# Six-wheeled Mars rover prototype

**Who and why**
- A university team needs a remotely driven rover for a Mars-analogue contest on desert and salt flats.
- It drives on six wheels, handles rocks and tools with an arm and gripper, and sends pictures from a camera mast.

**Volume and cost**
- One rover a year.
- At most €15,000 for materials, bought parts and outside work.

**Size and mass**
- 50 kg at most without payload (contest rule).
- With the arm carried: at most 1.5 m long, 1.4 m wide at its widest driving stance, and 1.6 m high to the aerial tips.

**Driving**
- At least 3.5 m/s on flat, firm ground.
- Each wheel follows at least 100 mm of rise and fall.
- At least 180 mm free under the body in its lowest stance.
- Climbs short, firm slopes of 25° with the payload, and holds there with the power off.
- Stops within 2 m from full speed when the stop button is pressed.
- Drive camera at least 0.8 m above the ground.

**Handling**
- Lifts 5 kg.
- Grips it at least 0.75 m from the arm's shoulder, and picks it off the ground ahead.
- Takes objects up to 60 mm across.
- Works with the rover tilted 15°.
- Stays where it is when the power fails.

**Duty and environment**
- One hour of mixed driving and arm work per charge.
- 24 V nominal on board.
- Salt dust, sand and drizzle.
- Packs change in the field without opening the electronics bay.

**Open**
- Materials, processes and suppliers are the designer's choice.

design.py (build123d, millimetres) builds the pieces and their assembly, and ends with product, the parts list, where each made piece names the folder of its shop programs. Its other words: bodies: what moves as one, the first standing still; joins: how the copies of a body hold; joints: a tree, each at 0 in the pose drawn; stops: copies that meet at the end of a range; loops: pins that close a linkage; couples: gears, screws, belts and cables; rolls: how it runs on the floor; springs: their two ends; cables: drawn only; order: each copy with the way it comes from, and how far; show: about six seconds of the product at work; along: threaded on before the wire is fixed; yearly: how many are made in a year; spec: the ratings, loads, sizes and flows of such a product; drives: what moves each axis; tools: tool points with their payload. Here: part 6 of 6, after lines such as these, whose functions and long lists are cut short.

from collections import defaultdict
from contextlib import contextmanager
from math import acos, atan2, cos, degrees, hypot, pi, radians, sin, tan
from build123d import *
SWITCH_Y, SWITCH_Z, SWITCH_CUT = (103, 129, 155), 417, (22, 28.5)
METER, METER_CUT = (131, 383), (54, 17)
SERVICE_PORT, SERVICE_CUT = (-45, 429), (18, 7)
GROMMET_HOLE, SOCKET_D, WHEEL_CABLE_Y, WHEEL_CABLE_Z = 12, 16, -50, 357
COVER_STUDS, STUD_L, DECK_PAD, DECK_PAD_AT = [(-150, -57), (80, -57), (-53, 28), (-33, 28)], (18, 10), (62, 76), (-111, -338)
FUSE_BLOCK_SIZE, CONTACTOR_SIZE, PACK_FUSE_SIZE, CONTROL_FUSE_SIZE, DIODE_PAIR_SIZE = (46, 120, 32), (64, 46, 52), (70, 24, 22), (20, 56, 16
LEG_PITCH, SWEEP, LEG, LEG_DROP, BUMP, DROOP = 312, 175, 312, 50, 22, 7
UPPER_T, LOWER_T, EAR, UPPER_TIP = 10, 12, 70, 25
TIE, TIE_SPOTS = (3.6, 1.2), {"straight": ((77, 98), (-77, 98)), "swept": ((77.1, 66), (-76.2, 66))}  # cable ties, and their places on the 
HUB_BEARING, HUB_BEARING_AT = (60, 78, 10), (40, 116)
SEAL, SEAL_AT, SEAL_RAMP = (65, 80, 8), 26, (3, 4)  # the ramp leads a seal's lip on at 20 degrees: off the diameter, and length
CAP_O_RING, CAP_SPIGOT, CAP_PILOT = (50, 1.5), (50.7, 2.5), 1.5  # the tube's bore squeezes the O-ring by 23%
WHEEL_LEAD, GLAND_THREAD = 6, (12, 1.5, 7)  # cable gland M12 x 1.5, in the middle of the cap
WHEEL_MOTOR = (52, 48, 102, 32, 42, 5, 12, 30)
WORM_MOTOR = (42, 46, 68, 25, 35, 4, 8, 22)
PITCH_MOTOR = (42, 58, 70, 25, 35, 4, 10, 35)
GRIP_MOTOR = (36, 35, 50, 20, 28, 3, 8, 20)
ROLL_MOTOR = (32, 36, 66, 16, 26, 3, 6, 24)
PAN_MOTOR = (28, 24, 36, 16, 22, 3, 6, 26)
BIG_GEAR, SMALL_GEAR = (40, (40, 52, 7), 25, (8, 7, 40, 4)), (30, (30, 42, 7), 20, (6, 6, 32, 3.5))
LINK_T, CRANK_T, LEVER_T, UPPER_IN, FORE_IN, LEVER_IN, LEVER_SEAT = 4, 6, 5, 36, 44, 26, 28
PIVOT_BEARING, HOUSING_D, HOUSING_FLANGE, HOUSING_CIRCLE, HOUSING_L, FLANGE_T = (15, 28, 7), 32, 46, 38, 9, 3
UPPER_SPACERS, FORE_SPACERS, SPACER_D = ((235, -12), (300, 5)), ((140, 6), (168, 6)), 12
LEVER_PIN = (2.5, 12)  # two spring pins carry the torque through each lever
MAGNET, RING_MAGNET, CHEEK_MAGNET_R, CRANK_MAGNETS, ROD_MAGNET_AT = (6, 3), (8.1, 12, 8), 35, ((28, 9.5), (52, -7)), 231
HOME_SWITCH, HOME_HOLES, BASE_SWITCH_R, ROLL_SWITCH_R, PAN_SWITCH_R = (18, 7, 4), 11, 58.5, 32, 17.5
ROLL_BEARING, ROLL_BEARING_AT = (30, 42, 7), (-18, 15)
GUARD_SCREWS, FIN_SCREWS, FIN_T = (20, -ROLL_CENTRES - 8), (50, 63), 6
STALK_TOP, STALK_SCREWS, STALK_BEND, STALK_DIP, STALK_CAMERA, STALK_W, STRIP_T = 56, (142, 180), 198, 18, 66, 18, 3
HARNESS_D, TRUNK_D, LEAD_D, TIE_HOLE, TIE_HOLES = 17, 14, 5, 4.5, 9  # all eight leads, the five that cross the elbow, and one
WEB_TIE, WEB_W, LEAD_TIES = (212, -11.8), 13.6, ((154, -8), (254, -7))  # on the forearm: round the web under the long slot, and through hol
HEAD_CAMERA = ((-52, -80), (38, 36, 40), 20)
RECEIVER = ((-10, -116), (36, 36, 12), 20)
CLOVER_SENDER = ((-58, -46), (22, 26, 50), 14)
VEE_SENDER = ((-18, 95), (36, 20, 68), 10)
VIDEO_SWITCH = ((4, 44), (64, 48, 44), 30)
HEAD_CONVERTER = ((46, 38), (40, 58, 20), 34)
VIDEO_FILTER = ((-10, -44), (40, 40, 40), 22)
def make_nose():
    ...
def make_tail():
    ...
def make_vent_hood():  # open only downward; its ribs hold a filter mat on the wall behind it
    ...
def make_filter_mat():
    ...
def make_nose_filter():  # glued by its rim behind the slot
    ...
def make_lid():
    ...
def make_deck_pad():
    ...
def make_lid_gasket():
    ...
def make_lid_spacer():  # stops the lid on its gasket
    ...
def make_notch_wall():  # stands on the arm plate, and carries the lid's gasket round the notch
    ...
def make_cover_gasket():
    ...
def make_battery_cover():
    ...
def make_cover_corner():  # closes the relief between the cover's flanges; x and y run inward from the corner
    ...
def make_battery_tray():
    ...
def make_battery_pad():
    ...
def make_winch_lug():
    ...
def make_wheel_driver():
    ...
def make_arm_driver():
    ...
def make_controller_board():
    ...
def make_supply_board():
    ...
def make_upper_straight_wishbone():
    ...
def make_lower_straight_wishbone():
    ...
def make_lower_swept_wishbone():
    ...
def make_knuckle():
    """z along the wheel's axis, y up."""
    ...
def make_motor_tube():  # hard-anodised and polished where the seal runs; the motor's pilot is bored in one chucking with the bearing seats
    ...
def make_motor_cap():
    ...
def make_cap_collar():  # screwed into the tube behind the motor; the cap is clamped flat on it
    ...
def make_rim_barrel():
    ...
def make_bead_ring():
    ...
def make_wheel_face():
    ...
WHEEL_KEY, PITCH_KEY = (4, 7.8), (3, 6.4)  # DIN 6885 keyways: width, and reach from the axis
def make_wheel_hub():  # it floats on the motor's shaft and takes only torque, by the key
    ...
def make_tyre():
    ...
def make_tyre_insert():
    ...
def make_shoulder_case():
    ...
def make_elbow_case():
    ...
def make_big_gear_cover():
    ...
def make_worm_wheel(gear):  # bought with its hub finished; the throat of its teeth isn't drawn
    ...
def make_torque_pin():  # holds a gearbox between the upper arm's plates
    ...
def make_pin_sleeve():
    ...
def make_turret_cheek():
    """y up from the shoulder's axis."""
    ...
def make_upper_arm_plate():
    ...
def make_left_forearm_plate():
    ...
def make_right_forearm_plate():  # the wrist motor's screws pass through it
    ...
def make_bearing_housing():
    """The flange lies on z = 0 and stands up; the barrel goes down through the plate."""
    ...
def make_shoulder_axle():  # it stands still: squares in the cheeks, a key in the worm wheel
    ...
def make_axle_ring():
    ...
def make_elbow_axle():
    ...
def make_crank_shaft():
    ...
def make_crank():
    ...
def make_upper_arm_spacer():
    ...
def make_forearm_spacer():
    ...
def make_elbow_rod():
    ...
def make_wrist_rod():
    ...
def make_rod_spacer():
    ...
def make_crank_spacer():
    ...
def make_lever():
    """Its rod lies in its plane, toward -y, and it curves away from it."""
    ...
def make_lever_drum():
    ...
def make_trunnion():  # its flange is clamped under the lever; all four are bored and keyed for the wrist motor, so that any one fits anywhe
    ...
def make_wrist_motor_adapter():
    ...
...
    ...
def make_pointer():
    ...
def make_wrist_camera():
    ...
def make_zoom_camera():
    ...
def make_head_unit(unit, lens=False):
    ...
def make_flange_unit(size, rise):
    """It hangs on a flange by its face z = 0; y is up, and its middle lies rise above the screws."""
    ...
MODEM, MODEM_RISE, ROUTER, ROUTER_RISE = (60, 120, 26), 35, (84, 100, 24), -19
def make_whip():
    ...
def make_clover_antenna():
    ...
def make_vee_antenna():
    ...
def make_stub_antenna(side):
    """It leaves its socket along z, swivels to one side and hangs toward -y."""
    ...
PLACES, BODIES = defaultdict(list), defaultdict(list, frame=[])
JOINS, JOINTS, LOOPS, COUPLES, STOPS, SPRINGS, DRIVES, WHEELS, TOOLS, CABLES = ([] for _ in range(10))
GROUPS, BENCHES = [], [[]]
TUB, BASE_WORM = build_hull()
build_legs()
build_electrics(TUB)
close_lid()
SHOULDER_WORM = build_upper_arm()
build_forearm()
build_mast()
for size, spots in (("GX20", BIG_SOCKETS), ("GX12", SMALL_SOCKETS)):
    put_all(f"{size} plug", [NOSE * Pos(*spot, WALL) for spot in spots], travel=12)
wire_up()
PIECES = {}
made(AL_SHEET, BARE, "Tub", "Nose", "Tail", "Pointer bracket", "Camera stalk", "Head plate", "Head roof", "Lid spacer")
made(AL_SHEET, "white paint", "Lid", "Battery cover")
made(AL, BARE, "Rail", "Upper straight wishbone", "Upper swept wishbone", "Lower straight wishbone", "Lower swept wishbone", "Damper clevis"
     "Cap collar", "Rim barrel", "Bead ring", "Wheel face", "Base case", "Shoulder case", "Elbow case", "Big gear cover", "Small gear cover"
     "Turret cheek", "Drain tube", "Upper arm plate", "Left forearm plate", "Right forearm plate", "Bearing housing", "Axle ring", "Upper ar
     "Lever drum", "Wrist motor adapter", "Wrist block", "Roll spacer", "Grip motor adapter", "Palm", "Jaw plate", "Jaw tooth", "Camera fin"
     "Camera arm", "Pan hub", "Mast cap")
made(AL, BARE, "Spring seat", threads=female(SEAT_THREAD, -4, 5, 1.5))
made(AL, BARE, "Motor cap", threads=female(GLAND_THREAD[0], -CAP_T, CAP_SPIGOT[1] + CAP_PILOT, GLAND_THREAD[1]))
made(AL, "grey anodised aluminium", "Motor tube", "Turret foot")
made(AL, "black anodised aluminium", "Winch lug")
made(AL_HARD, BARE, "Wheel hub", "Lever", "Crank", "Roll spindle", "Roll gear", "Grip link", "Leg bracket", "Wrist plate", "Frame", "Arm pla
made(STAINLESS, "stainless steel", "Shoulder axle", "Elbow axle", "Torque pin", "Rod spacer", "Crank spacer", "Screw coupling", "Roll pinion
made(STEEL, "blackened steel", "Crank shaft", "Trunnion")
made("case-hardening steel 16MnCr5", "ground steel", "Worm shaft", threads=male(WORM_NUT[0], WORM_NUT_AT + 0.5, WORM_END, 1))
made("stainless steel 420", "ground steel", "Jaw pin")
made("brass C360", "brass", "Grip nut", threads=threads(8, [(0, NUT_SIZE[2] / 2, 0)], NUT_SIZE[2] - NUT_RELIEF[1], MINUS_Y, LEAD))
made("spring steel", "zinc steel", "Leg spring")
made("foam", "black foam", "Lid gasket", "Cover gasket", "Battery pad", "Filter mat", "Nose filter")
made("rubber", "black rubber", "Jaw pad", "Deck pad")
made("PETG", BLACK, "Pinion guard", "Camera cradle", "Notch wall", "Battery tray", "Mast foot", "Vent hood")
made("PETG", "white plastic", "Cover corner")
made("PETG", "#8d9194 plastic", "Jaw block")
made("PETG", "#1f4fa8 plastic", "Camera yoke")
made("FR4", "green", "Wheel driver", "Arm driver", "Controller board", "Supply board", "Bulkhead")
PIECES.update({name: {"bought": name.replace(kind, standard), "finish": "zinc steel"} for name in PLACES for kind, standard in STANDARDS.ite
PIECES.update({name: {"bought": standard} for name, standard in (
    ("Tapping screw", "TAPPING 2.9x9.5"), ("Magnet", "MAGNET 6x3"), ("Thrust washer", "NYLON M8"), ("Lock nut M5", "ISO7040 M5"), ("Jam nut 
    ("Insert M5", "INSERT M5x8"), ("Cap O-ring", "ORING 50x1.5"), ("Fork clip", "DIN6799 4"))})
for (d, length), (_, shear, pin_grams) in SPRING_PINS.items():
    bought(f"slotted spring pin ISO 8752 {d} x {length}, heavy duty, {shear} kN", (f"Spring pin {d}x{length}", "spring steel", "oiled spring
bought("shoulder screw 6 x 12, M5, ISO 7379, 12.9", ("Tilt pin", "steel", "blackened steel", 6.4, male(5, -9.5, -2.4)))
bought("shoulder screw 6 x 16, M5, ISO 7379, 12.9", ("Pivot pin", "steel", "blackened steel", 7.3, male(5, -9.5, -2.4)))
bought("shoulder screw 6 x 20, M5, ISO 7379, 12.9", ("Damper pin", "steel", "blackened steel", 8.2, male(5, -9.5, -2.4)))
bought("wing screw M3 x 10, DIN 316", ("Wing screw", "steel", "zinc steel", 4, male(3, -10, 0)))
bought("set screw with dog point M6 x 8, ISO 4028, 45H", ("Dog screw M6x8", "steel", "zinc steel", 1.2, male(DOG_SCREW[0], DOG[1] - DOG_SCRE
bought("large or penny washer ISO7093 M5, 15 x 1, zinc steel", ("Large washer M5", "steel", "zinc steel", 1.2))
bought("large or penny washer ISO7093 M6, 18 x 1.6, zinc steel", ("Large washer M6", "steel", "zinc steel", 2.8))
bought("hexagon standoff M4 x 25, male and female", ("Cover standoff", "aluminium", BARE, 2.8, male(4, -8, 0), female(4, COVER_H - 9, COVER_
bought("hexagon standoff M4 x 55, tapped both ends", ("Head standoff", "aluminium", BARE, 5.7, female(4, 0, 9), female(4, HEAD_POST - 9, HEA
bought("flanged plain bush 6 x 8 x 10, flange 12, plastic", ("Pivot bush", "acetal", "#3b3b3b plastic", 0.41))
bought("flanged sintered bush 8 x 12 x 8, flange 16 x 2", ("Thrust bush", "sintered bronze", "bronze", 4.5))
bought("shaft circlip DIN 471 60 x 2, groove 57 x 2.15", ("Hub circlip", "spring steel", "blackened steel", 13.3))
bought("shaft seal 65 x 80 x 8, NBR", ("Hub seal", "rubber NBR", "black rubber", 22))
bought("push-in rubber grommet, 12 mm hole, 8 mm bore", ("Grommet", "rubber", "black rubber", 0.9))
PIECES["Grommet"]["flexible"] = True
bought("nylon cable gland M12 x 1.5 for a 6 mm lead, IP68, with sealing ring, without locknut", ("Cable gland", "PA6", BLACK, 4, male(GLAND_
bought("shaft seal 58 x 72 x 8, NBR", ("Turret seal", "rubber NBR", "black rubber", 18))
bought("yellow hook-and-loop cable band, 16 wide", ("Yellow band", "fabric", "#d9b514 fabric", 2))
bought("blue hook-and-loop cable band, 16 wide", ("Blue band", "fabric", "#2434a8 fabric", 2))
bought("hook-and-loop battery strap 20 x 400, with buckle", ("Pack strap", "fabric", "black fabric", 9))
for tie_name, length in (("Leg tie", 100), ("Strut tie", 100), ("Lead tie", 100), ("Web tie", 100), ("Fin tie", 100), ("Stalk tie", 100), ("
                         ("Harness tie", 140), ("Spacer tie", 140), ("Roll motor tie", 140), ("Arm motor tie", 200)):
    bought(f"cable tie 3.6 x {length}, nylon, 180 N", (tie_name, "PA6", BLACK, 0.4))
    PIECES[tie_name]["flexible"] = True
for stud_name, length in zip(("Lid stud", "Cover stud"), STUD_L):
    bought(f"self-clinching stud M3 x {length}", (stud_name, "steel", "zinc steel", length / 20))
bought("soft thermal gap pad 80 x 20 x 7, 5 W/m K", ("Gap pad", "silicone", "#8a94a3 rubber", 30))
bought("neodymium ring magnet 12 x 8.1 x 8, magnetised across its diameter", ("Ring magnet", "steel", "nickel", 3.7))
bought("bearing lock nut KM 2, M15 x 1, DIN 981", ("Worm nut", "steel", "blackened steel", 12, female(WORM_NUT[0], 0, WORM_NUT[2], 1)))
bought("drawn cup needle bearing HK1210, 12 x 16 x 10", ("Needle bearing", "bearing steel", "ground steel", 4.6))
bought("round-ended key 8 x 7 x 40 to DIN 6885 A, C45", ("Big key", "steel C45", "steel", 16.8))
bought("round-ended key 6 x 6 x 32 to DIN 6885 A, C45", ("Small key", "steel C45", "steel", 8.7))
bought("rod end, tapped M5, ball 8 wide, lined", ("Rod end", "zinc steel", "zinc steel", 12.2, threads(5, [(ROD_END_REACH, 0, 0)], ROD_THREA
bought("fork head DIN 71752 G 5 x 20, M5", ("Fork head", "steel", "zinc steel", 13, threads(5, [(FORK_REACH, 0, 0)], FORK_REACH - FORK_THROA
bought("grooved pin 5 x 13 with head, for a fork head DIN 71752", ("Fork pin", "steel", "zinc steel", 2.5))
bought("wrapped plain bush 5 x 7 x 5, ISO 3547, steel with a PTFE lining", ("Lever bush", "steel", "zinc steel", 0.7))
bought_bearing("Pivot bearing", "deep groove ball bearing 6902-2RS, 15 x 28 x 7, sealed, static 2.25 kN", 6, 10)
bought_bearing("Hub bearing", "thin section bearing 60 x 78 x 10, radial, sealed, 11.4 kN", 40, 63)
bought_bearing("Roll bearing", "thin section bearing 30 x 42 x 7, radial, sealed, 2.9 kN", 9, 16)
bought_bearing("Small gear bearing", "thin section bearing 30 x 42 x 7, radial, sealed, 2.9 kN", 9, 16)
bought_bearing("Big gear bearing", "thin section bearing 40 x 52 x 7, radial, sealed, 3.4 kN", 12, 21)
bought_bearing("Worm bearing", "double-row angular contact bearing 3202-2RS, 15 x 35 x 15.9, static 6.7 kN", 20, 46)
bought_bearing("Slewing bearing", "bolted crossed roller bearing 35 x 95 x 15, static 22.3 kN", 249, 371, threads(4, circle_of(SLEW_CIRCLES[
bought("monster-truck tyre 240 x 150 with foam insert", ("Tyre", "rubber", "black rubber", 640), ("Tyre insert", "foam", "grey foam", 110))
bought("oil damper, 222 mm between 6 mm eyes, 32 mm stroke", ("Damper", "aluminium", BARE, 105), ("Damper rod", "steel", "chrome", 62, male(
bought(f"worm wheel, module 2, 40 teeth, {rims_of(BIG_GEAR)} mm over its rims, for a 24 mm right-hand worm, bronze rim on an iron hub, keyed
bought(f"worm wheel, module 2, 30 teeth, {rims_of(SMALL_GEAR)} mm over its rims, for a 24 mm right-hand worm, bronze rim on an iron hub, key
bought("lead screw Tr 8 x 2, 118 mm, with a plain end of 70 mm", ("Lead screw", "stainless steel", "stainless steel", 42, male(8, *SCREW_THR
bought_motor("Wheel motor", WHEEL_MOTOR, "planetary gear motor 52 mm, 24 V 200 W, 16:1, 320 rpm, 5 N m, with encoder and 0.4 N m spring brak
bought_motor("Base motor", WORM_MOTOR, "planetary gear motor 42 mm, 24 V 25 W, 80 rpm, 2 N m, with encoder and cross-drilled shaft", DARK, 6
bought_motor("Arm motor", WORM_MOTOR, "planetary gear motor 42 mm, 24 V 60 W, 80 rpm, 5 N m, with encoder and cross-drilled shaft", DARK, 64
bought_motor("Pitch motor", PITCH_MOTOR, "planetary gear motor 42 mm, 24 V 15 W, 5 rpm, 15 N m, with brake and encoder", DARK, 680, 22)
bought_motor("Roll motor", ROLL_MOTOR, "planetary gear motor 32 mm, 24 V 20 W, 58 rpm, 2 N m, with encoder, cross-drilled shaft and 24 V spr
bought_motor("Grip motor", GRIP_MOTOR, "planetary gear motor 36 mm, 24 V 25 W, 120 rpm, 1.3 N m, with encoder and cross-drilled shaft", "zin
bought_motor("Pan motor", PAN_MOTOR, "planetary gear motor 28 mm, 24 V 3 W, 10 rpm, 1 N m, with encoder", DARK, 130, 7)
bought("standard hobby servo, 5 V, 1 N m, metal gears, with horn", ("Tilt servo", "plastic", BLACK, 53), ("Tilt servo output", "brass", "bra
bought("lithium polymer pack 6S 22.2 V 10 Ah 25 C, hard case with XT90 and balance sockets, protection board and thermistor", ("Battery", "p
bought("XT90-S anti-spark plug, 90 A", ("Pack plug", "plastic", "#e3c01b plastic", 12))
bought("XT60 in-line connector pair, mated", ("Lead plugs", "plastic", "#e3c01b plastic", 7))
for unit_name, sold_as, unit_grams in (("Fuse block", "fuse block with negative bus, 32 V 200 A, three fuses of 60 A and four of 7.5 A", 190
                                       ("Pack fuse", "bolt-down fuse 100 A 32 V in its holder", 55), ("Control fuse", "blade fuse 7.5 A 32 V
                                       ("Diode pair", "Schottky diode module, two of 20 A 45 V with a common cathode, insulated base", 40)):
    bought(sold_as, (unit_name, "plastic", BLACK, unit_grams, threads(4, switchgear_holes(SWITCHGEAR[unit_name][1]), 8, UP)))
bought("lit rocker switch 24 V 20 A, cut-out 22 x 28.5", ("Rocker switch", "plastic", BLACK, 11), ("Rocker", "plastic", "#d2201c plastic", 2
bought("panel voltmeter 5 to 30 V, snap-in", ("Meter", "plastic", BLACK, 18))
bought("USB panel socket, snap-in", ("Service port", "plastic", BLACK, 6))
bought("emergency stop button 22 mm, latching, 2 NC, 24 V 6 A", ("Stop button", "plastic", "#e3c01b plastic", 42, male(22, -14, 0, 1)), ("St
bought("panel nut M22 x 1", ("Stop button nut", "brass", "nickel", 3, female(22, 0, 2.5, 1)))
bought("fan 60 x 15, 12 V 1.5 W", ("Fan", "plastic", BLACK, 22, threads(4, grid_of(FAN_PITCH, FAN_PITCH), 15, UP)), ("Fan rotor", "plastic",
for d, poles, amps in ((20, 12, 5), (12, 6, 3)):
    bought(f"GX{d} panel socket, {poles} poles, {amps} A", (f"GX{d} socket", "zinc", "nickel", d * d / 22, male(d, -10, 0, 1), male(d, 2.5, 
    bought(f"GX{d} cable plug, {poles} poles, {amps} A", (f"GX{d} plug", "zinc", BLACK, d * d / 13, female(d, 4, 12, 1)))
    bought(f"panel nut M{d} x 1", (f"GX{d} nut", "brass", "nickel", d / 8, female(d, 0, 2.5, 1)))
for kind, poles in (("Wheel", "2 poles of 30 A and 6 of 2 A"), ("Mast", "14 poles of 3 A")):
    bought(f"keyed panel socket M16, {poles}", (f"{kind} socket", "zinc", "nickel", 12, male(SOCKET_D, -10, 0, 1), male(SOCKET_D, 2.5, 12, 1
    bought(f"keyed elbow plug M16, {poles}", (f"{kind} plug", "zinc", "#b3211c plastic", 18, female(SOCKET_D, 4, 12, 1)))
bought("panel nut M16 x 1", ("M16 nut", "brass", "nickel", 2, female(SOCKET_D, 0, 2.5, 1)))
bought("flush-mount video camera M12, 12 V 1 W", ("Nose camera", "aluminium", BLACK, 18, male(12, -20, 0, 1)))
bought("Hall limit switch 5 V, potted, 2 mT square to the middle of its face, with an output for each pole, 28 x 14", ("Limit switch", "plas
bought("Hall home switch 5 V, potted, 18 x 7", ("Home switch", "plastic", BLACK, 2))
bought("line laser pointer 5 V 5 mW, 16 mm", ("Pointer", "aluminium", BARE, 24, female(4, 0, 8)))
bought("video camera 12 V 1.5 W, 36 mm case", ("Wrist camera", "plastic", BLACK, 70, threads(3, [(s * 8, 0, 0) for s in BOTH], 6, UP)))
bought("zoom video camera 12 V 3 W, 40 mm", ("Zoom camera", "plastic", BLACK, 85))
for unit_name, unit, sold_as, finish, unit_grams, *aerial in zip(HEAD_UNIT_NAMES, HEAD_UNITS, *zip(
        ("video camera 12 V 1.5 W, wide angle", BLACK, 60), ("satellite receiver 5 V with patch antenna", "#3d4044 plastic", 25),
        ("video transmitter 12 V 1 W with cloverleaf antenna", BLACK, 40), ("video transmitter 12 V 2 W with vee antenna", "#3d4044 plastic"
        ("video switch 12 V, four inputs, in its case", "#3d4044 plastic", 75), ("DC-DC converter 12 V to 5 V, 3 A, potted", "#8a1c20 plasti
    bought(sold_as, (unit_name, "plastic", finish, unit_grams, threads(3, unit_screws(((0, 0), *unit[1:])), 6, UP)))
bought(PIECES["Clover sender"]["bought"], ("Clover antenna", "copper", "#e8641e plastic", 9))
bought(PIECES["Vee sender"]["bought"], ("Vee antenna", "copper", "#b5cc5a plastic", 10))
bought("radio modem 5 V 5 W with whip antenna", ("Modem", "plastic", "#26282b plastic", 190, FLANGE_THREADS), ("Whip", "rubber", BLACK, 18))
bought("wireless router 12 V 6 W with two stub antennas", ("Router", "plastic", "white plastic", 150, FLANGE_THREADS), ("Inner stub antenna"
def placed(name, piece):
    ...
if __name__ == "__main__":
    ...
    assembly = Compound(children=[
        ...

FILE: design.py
        *placed("Lower swept wishbone", make_lower_swept_wishbone()),  # Lower swept wishbone
        *placed("Motor tube", make_motor_tube()),  # Motor tube
        *placed("Wheel motor", make_gearmotor(WHEEL_MOTOR)),  # Wheel motor
        *placed("Wheel motor shaft", make_motor_shaft(WHEEL_MOTOR, WHEEL_KEY)),  # Wheel motor shaft
        *placed("Knuckle", make_knuckle()),  # Knuckle
        *placed("Grommet", make_grommet()),  # Grommet
        *placed("Motor cap", make_motor_cap()),  # Motor cap
        *placed("Cap collar", make_cap_collar()),  # Cap collar
        *placed("Cap O-ring", make_o_ring(*CAP_O_RING)),  # Cap O-ring
        *placed("Cable gland", make_cable_gland()),  # Cable gland
        *placed("Rim barrel", make_rim_barrel()),  # Rim barrel
        *placed("Hub bearing inner ring", make_inner_ring(HUB_BEARING)),  # Hub bearing inner ring
        *placed("Hub bearing outer ring", make_outer_ring(HUB_BEARING)),  # Hub bearing outer ring
        *placed("Hub seal", make_shaft_seal(SEAL)),  # Hub seal
        *placed("Tyre", make_tyre()),  # Tyre
        *placed("Tyre insert", make_tyre_insert()),  # Tyre insert
        *placed("Bead ring", make_bead_ring()),  # Bead ring
        *placed("Hub circlip", make_hub_circlip()),  # Hub circlip
        *placed("Wheel hub", make_wheel_hub()),  # Wheel hub
        *placed("Wheel face", make_wheel_face()),  # Wheel face
        *placed("Wheel plug", make_elbow_plug(LEG_DROP)),  # Wheel plug
        *placed("Leg tie", make_leg_tie()),  # Leg tie
        *placed("Strut tie", crossing_tie(6, LOWER_T, WHEEL_LEAD + 1)),  # Strut tie
        *placed("Upper straight wishbone", make_upper_straight_wishbone()),  # Upper straight wishbone
        *placed("Lower straight wishbone", make_lower_straight_wishbone()),  # Lower straight wishbone
        *placed("Mast clamp", make_mast_clamp()),  # Mast clamp
        *placed("Mast socket", make_round_socket(SOCKET_D)),  # Mast socket
        *placed("Gap pad", make_gap_pad()),  # Gap pad
        *placed("Arm driver", make_arm_driver()),  # Arm driver
        *placed("Wheel driver", make_wheel_driver()),  # Wheel driver
        *placed("Controller board", make_controller_board()),  # Controller board
        *placed("Supply board", make_supply_board()),  # Supply board
        *placed("Fuse block", make_switchgear(FUSE_BLOCK_SIZE)),  # Fuse block
        *placed("Contactor", make_switchgear(CONTACTOR_SIZE)),  # Contactor
        *placed("Pack fuse", make_switchgear(PACK_FUSE_SIZE)),  # Pack fuse
        *placed("Control fuse", make_switchgear(CONTROL_FUSE_SIZE)),  # Control fuse
        *placed("Diode pair", make_diode_pair()),  # Diode pair
        *placed("Battery tray", make_battery_tray()),  # Battery tray
        *placed("Battery pad", make_battery_pad()),  # Battery pad
        *placed("Battery", make_battery()),  # Battery
        *placed("Pack strap", make_pack_strap()),  # Pack strap
        *placed("Pack plug", make_pack_plug()),  # Pack plug
        *placed("Lead plugs", make_lead_plugs()),  # Lead plugs
        *placed("Rocker switch", make_panel_unit(SWITCH_CUT, 3, 20)),  # Rocker switch
        *placed("Rocker", make_rocker()),  # Rocker
        *placed("Meter", make_panel_unit(METER_CUT, 5, 20)),  # Meter
        *placed("Service port", make_panel_unit(SERVICE_CUT, 3, 16)),  # Service port
        *placed("Nose", make_nose()),  # Nose
        *placed("GX20 socket", make_round_socket(20)),  # GX20 socket
        *placed("GX20 nut", make_socket_nut(20)),  # GX20 nut
        *placed("GX12 socket", make_round_socket(12)),  # GX12 socket
        *placed("GX12 nut", make_socket_nut(12)),  # GX12 nut
        *placed("Nose camera", make_nose_camera()),  # Nose camera
        *placed("Winch lug", make_winch_lug()),  # Winch lug
        *placed("Tail", make_tail()),  # Tail
        *placed("Stop button", make_stop_button_body()),  # Stop button
        *placed("Stop button head", make_stop_button_head()),  # Stop button head
        *placed("Stop button nut", make_socket_nut(22)),  # Stop button nut
        *placed("Fan", make_fan_frame()),  # Fan
        *placed("Fan rotor", make_fan_rotor()),  # Fan rotor
        *placed("Filter mat", make_filter_mat()),  # Filter mat
        *placed("Vent hood", make_vent_hood()),  # Vent hood
        *placed("Nose filter", make_nose_filter()),  # Nose filter
        *placed("Notch wall", make_notch_wall()),  # Notch wall
        *placed("Lid gasket", make_lid_gasket()),  # Lid gasket
        *placed("Lid spacer", make_lid_spacer()),  # Lid spacer
        *placed("Lid", make_lid()),  # Lid
        *placed("Lid stud", make_stud(STUD_L[0])),  # Lid stud
        *placed("Deck pad", make_deck_pad()),  # Deck pad
        *placed("Cover standoff", make_cover_standoff()),  # Cover standoff
        *placed("Cover gasket", make_cover_gasket()),  # Cover gasket
        *placed("Battery cover", make_battery_cover()),  # Battery cover
        *placed("Cover stud", make_stud(STUD_L[1])),  # Cover stud
        *placed("Cover corner", make_cover_corner()),  # Cover corner
        *placed("Shoulder case", make_shoulder_case()),  # Shoulder case
        *placed("Big gear bearing inner ring", make_inner_ring(BIG_GEAR[1])),  # Big gear bearing inner ring
        *placed("Big gear bearing outer ring", make_outer_ring(BIG_GEAR[1])),  # Big gear bearing outer ring
        *placed("Big worm wheel", make_worm_wheel(BIG_GEAR)),  # Big worm wheel
        *placed("Big gear cover", make_big_gear_cover()),  # Big gear cover
        *placed("Arm motor", make_gearmotor(WORM_MOTOR)),  # Arm motor

        *placed("Arm motor shaft", make_motor_shaft(WORM_MOTOR, pin=WORM_MOTOR_PIN)),  # Arm motor shaft
        *placed("Shoulder axle", make_shoulder_axle()),  # Shoulder axle
        *placed("Big key", make_key(BIG_GEAR)),  # Big key
        *placed("Turret cheek", make_turret_cheek()),  # Turret cheek
        *placed("Torque pin", make_torque_pin()),  # Torque pin
        *placed("Pin sleeve", make_pin_sleeve()),  # Pin sleeve
        *placed("Upper arm plate", make_upper_arm_plate()),  # Upper arm plate
        *placed("Bearing housing", make_bearing_housing()),  # Bearing housing
        *placed("Pivot bearing inner ring", make_inner_ring(PIVOT_BEARING)),  # Pivot bearing inner ring
        *placed("Pivot bearing outer ring", make_outer_ring(PIVOT_BEARING)),  # Pivot bearing outer ring
        *placed("Crank shaft", make_crank_shaft()),  # Crank shaft
        *placed("Elbow case", make_elbow_case()),  # Elbow case
        *placed("Upper arm spacer", make_upper_arm_spacer()),  # Upper arm spacer
        *placed("Elbow axle", make_elbow_axle()),  # Elbow axle
        *placed("Large washer M5", make_washer(5.3, 15, 1)),  # Large washer M5
        *placed("Large washer M6", make_washer(6.4, 18, 1.6)),  # Large washer M6
        *placed("Axle ring", make_axle_ring()),  # Axle ring
        *placed("Crank", make_crank()),  # Crank
        *placed("Right forearm plate", make_right_forearm_plate()),  # Right forearm plate
        *placed("Wrist motor adapter", make_wrist_motor_adapter()),  # Wrist motor adapter
        *placed("Pitch motor", make_gearmotor(PITCH_MOTOR)),  # Pitch motor
        *placed("Pitch motor shaft", make_motor_shaft(PITCH_MOTOR, PITCH_KEY)),  # Pitch motor shaft
        *placed("Lever drum", make_lever_drum()),  # Lever drum
        *placed("Lever", make_lever()),  # Lever
        *placed("Lever bush", make_lever_bush()),  # Lever bush
        *placed("Trunnion", make_trunnion()),  # Trunnion
        *placed("Spring pin 2.5x12", make_spring_pin(*LEVER_PIN)),  # Spring pin 2.5x12
        *placed("Wrist block", make_wrist_block()),  # Wrist block
        *placed("Roll bearing inner ring", make_inner_ring(ROLL_BEARING)),  # Roll bearing inner ring
        *placed("Roll bearing outer ring", make_outer_ring(ROLL_BEARING)),  # Roll bearing outer ring
        *placed("Roll spacer", make_roll_spacer()),  # Roll spacer
        *placed("Wrist plate", make_wrist_plate()),  # Wrist plate
        *placed("Home switch", make_switch(HOME_SWITCH, HOME_HOLES)),  # Home switch
        *placed("Camera fin", make_camera_fin()),  # Camera fin
        *placed("Roll motor", make_gearmotor(ROLL_MOTOR)),  # Roll motor
        *placed("Roll motor shaft", make_motor_shaft(ROLL_MOTOR, pin=ROLL_MOTOR_PIN)),  # Roll motor shaft
        *placed("Roll pinion", make_roll_pinion()),  # Roll pinion
        *placed("Spring pin 2x16", make_spring_pin(2, 16)),  # Spring pin 2x16
        *placed("Roll spindle", make_roll_spindle()),  # Roll spindle
        *placed("Thrust bush", make_flanged_bush(8, 12, 8, 16, 2)),  # Thrust bush
        *placed("Grip motor", make_gearmotor(GRIP_MOTOR)),  # Grip motor
        *placed("Grip motor shaft", make_motor_shaft(GRIP_MOTOR, pin=GRIP_MOTOR_PIN)),  # Grip motor shaft
        *placed("Thrust washer", make_washer(8.4, 16, 1.6)),  # Thrust washer
        *placed("Spring pin 3x12", make_spring_pin(3, 12)),  # Spring pin 3x12
        *placed("Screw coupling", make_screw_coupling()),  # Screw coupling
        *placed("Grip motor adapter", make_grip_motor_adapter()),  # Grip motor adapter
        *placed("Lead screw", make_lead_screw()),  # Lead screw
        *placed("Motor tie", make_motor_tie(GRIP_MOTOR, 2)),  # Motor tie
        *placed("Roll motor tie", make_motor_tie(ROLL_MOTOR, LEAD_D)),  # Roll motor tie
        *placed("Arm motor tie", make_motor_tie(WORM_MOTOR, LEAD_D)),  # Arm motor tie
        *placed("Harness tie", make_harness_tie()),  # Harness tie
        *placed("Spacer tie", crossing_tie(SPACER_D, SPACER_D, TRUNK_D)),  # Spacer tie
        *placed("Web tie", flat_tie(WEB_W + 0.2, LINK_T)),  # Web tie
        *placed("Lead tie", flat_tie(TIE_HOLES - TIE[1], LINK_T)),  # Lead tie
        *placed("Fin tie", flat_tie(TIE_HOLES - TIE[1], FIN_T)),  # Fin tie
        *placed("Stalk tie", flat_tie(STALK_W, STRIP_T)),  # Stalk tie
        *placed("Roll gear", make_roll_gear()),  # Roll gear
        *placed("Pinion guard", make_pinion_guard()),  # Pinion guard
        *placed("Tapping screw", make_tapping_screw(2.9, 9.5, 5.5, 2.4)),  # Tapping screw
        *placed("Palm", make_palm()),  # Palm
        *placed("Pointer bracket", make_pointer_bracket()),  # Pointer bracket
        *placed("Pointer", make_pointer()),  # Pointer
        *placed("Pointer tie", make_washer(16, 16 + 2 * TIE[1], TIE[0])),  # Pointer tie
        *placed("Grip nut", make_grip_nut()),  # Grip nut
        *placed("Grip link", make_grip_link()),  # Grip link
        *placed("Spring pin 4x20", make_spring_pin(4, 20)),  # Spring pin 4x20
        *placed("Jaw pin", make_jaw_pin()),  # Jaw pin
        *placed("Jaw tooth", make_jaw_tooth()),  # Jaw tooth
        *placed("Jaw block", make_jaw_block()),  # Jaw block
        *placed("Jaw pad", make_jaw_pad()),  # Jaw pad
        *placed("Jaw plate", make_jaw_plate()),  # Jaw plate
        *placed("Camera stalk", make_camera_stalk()),  # Camera stalk
        *placed("Wrist camera", make_wrist_camera()),  # Wrist camera
        *placed("Wing screw", make_wing_screw()),  # Wing screw
        *placed("Forearm spacer", make_forearm_spacer()),  # Forearm spacer
        *placed("Left forearm plate", make_left_forearm_plate()),  # Left forearm plate
        *placed("Crank spacer", make_crank_spacer()),  # Crank spacer
        *placed("Rod spacer", make_rod_spacer()),  # Rod spacer
        *placed("Elbow rod", make_elbow_rod()),  # Elbow rod
        *placed("Jam nut M5", make_jam_nut()),  # Jam nut M5
        *placed("Rod end", make_rod_end()),  # Rod end
        *placed("Rod end ball", make_rod_end_ball()),  # Rod end ball
        *placed("Lock nut M5", make_lock_nut()),  # Lock nut M5
        *placed("Wrist rod", make_wrist_rod()),  # Wrist rod
        *placed("Fork head", make_fork_head()),  # Fork head
        *placed("Fork pin", make_fork_pin()),  # Fork pin
        *placed("Fork clip", make_fork_clip()),  # Fork clip
        *placed("Ring magnet", make_washer(*RING_MAGNET)),  # Ring magnet
        *placed("Mast", make_mast()),  # Mast
        *placed("Mast foot", make_mast_foot()),  # Mast foot
        *placed("Mast plug", make_elbow_plug(90)),  # Mast plug
        *placed("Camera arm", make_camera_arm()),  # Camera arm
        *placed("Pan motor", make_gearmotor(PAN_MOTOR)),  # Pan motor
        *placed("Pan motor shaft", make_motor_shaft(PAN_MOTOR)),  # Pan motor shaft
        *placed("Pan hub", make_pan_hub()),  # Pan hub
        *placed("Camera yoke", make_camera_yoke()),  # Camera yoke
        *placed("Camera cradle", make_camera_cradle()),  # Camera cradle
        *placed("Insert M5", make_insert()),  # Insert M5
        *placed("Zoom camera", make_zoom_camera()),  # Zoom camera
        *placed("Tilt pin", make_shoulder_screw(12)),  # Tilt pin
        *placed("Tilt servo", make_servo_case()),  # Tilt servo
        *placed("Tilt servo output", make_servo_output()),  # Tilt servo output
        *placed("Mast cap", make_mast_cap()),  # Mast cap
        *placed("Head plate", make_head_plate()),  # Head plate
        *placed("Modem", make_flange_unit(MODEM, MODEM_RISE)),  # Modem
        *placed("Whip", make_whip()),  # Whip
        *placed("Inner stub antenna", make_stub_antenna(1)),  # Inner stub antenna
        *placed("Outer stub antenna", make_stub_antenna(-1)),  # Outer stub antenna
        *placed("Router", make_flange_unit(ROUTER, ROUTER_RISE)),  # Router
        *placed("Head camera", make_head_unit(HEAD_CAMERA, lens=True)),  # Head camera
        *placed("Receiver", make_head_unit(RECEIVER)),  # Receiver
        *placed("Clover sender", make_head_unit(CLOVER_SENDER)),  # Clover sender
        *placed("Clover antenna", make_clover_antenna()),  # Clover antenna
        *placed("Vee sender", make_head_unit(VEE_SENDER)),  # Vee sender
        *placed("Vee antenna", make_vee_antenna()),  # Vee antenna
        *placed("Video switch", make_head_unit(VIDEO_SWITCH)),  # Video switch
        *placed("Head converter", make_head_unit(HEAD_CONVERTER)),  # Head converter
        *placed("Video filter", make_head_unit(VIDEO_FILTER)),  # Video filter
        *placed("Head standoff", make_head_standoff()),  # Head standoff
        *placed("Head roof", make_head_roof()),  # Head roof
        *placed("GX20 plug", make_round_plug(20)),  # GX20 plug
        *placed("GX12 plug", make_round_plug(12)),  # GX12 plug
        *placed("Yellow band", make_cable_band()),  # Yellow band
        *placed("Blue band", make_cable_band()),  # Blue band
        *placed("Button screw M3x6", make_button_screw(3, 6)),  # Button screw M3x6
        *placed("Button screw M3x8", make_button_screw(3, 8)),  # Button screw M3x8
        *placed("Button screw M3x10", make_button_screw(3, 10)),  # Button screw M3x10
        *placed("Button screw M3x12", make_button_screw(3, 12)),  # Button screw M3x12
        *placed("Button screw M3x14", make_button_screw(3, 14)),  # Button screw M3x14
        *placed("Button screw M3x16", make_button_screw(3, 16)),  # Button screw M3x16
        *placed("Button screw M4x8", make_button_screw(4, 8)),  # Button screw M4x8
        *placed("Button screw M4x10", make_button_screw(4, 10)),  # Button screw M4x10
        *placed("Button screw M4x12", make_button_screw(4, 12)),  # Button screw M4x12
        *placed("Button screw M4x20", make_button_screw(4, 20)),  # Button screw M4x20
        *placed("Button screw M5x12", make_button_screw(5, 12)),  # Button screw M5x12
        *placed("Button screw M5x16", make_button_screw(5, 16)),  # Button screw M5x16
        *placed("Button screw M5x25", make_button_screw(5, 25)),  # Button screw M5x25
        *placed("Button screw M6x12", make_button_screw(6, 12)),  # Button screw M6x12
        *placed("Button screw M6x50", make_button_screw(6, 50)),  # Button screw M6x50
        *placed("Cap screw M3x10", make_cap_screw(3, 10)),  # Cap screw M3x10
        *placed("Cap screw M3x12", make_cap_screw(3, 12)),  # Cap screw M3x12
        *placed("Cap screw M3x16", make_cap_screw(3, 16)),  # Cap screw M3x16
        *placed("Cap screw M4x10", make_cap_screw(4, 10)),  # Cap screw M4x10
        *placed("Cap screw M4x14", make_cap_screw(4, 14)),  # Cap screw M4x14
        *placed("Cap screw M4x16", make_cap_screw(4, 16)),  # Cap screw M4x16
        *placed("Cap screw M4x20", make_cap_screw(4, 20)),  # Cap screw M4x20
        *placed("Cap screw M4x25", make_cap_screw(4, 25)),  # Cap screw M4x25
        *placed("Cap screw M4x30", make_cap_screw(4, 30)),  # Cap screw M4x30
        *placed("Cap screw M5x12", make_cap_screw(5, 12)),  # Cap screw M5x12
        *placed("Cap screw M5x16", make_cap_screw(5, 16)),  # Cap screw M5x16
        *placed("Cap screw M5x20", make_cap_screw(5, 20)),  # Cap screw M5x20
        *placed("Dog screw M6x8", make_dog_screw()),  # Dog screw M6x8
        *placed("Set screw M4x10", make_set_screw(4, 10)),  # Set screw M4x10
    ])

product = {
    "name": "Six-wheeled Mars rover",
    "yearly": 1,
    "pieces": PIECES,
    "bodies": dict(BODIES),
    "joins": JOINS,
    "joints": JOINTS,
    "loops": LOOPS,
    "couples": COUPLES,
    "stops": STOPS,
    "springs": SPRINGS,
    "drives": DRIVES,  # at the joints; the elbow's and the wrist pitch's pass through parallelograms of push rods
    "tools": TOOLS,
    "rolls": {"along": [0, -1, 0], "wheels": WHEELS},
    # Drive rail, 24 V nominal: two 6S packs (22.2 V, 10 Ah each), each with its own XT90 plug under the battery cover, fuse of 100 A and contactor of 200 A; fuse block.
    #   The controller reads both packs, closes the fuller one's contactor, and the other's only once they are within 0.2 V: 7 A at most flows between them, and both take the braking current.
    #   The packs are unplugged, lifted out and charged off the rover. Six wheels take 60 A rated and 180 A at their peak, which is held to 90 A while one pack is off.
    # Control rail, 24 V: from both packs ahead of their contactors, each by a fuse of 7.5 A and one diode of the pair, so that neither charges the other. The second rocker feeds the meter, the supply board (5 A fuse),
    #   which gives 12 V 3 A (fan, cameras, mast) and 5 V 3 A (controller), and by a 2 A fuse on the controller each driver's 5 V regulator (logic, encoders, switches, pointers): no count is lost in a stop.
    #   The third rocker switches the 12 V of cameras and mast; the head's converter makes 5 V for modem, receiver and servo.
    # Run rail, 24 V 2.5 A: diode pair, first rocker, stop button and a 4 A fuse on the controller in series. It feeds the contactors' coils and the wheels' brakes, and enables every bridge.
    #   The controller senses the run rail, and pulls the contactors in again only on the operator's command.
    # The drivers are chained from the controller by one cable, whose Micro-Fit plugs fit no other socket: RS-485, the control rail and the run rail. The controller biases the idle bus to 0.48 V, and each sender's enable is pulled low.
    # Wheel drivers 1 to 3 (front, middle, rear axle; 60 A fuse, XT60): two synchronous MOSFET bridges of 10 A, 30 A peak, cooled through a gap pad into the floor,
    #   with eight hybrid capacitors (20 A of ripple in all), a shunt in each motor's line, two brake outputs and two encoder inputs; each wheel's lead has a socket in the wall.
    # Arm drivers 1 to 4 (7.5 A fuse): two bridges of 6 A peak, each of which limits its own current to a set value (0.1 to 4.5 A) and so sets the drive's peak torque,
    #   two encoder inputs and four switch inputs; a tripped limit switch blocks travel that way.
    #   1: camera pan and its home switch (first mast socket), brakes of wrist pitch and roll in parallel (GX20-3)    2: wrist roll and its home switch, grip, switched 5 V of the pointers (GX20-4)
    #   3: elbow (GX20-2), wrist pitch (GX20-3), their four limit switches (GX12-1)    4: base and its switch (in the hull), shoulder and its switch (GX20-1)
    #   Each axis finds its zero on its switch, the grip by shutting at a low current; the roll's turn is kept in the driver's EEPROM.
    # Controller: wrist camera (GX12-2), nose camera, service port (USB bridge), both contactors and both packs' voltages; by the second mast socket the modem's and the receiver's serial lines,
    #   the router's Ethernet, servo and video.
    "cables": CABLES,
    "order": GROUPS + BENCHES[0],
    "show": [
        {"move": {"roll": 500, "camera pan": -90, "camera tilt": -30}, "seconds": 1.5},
        {"move": {"base": -25, "shoulder": 85, "elbow": 45, "wrist pitch": 5, "wrist roll": -42, "grip": 3.9, "camera tilt": 0}, "seconds": 2},
        {"move": {"grip": -8.3}, "seconds": 0.8},
        {"move": {"base": 60, "shoulder": 35, "elbow": 70, "wrist pitch": 40, "wrist roll": 180, "camera pan": 30}, "seconds": 2},
    ],
    "spec": {"grams": 50000, "volts": 24},  # the fan blows filtered air in, which passes the bulkhead's filter and leaves by those at the right wall and the nose; foam, the turret's seal and its drain keep dust and drizzle out from above
}
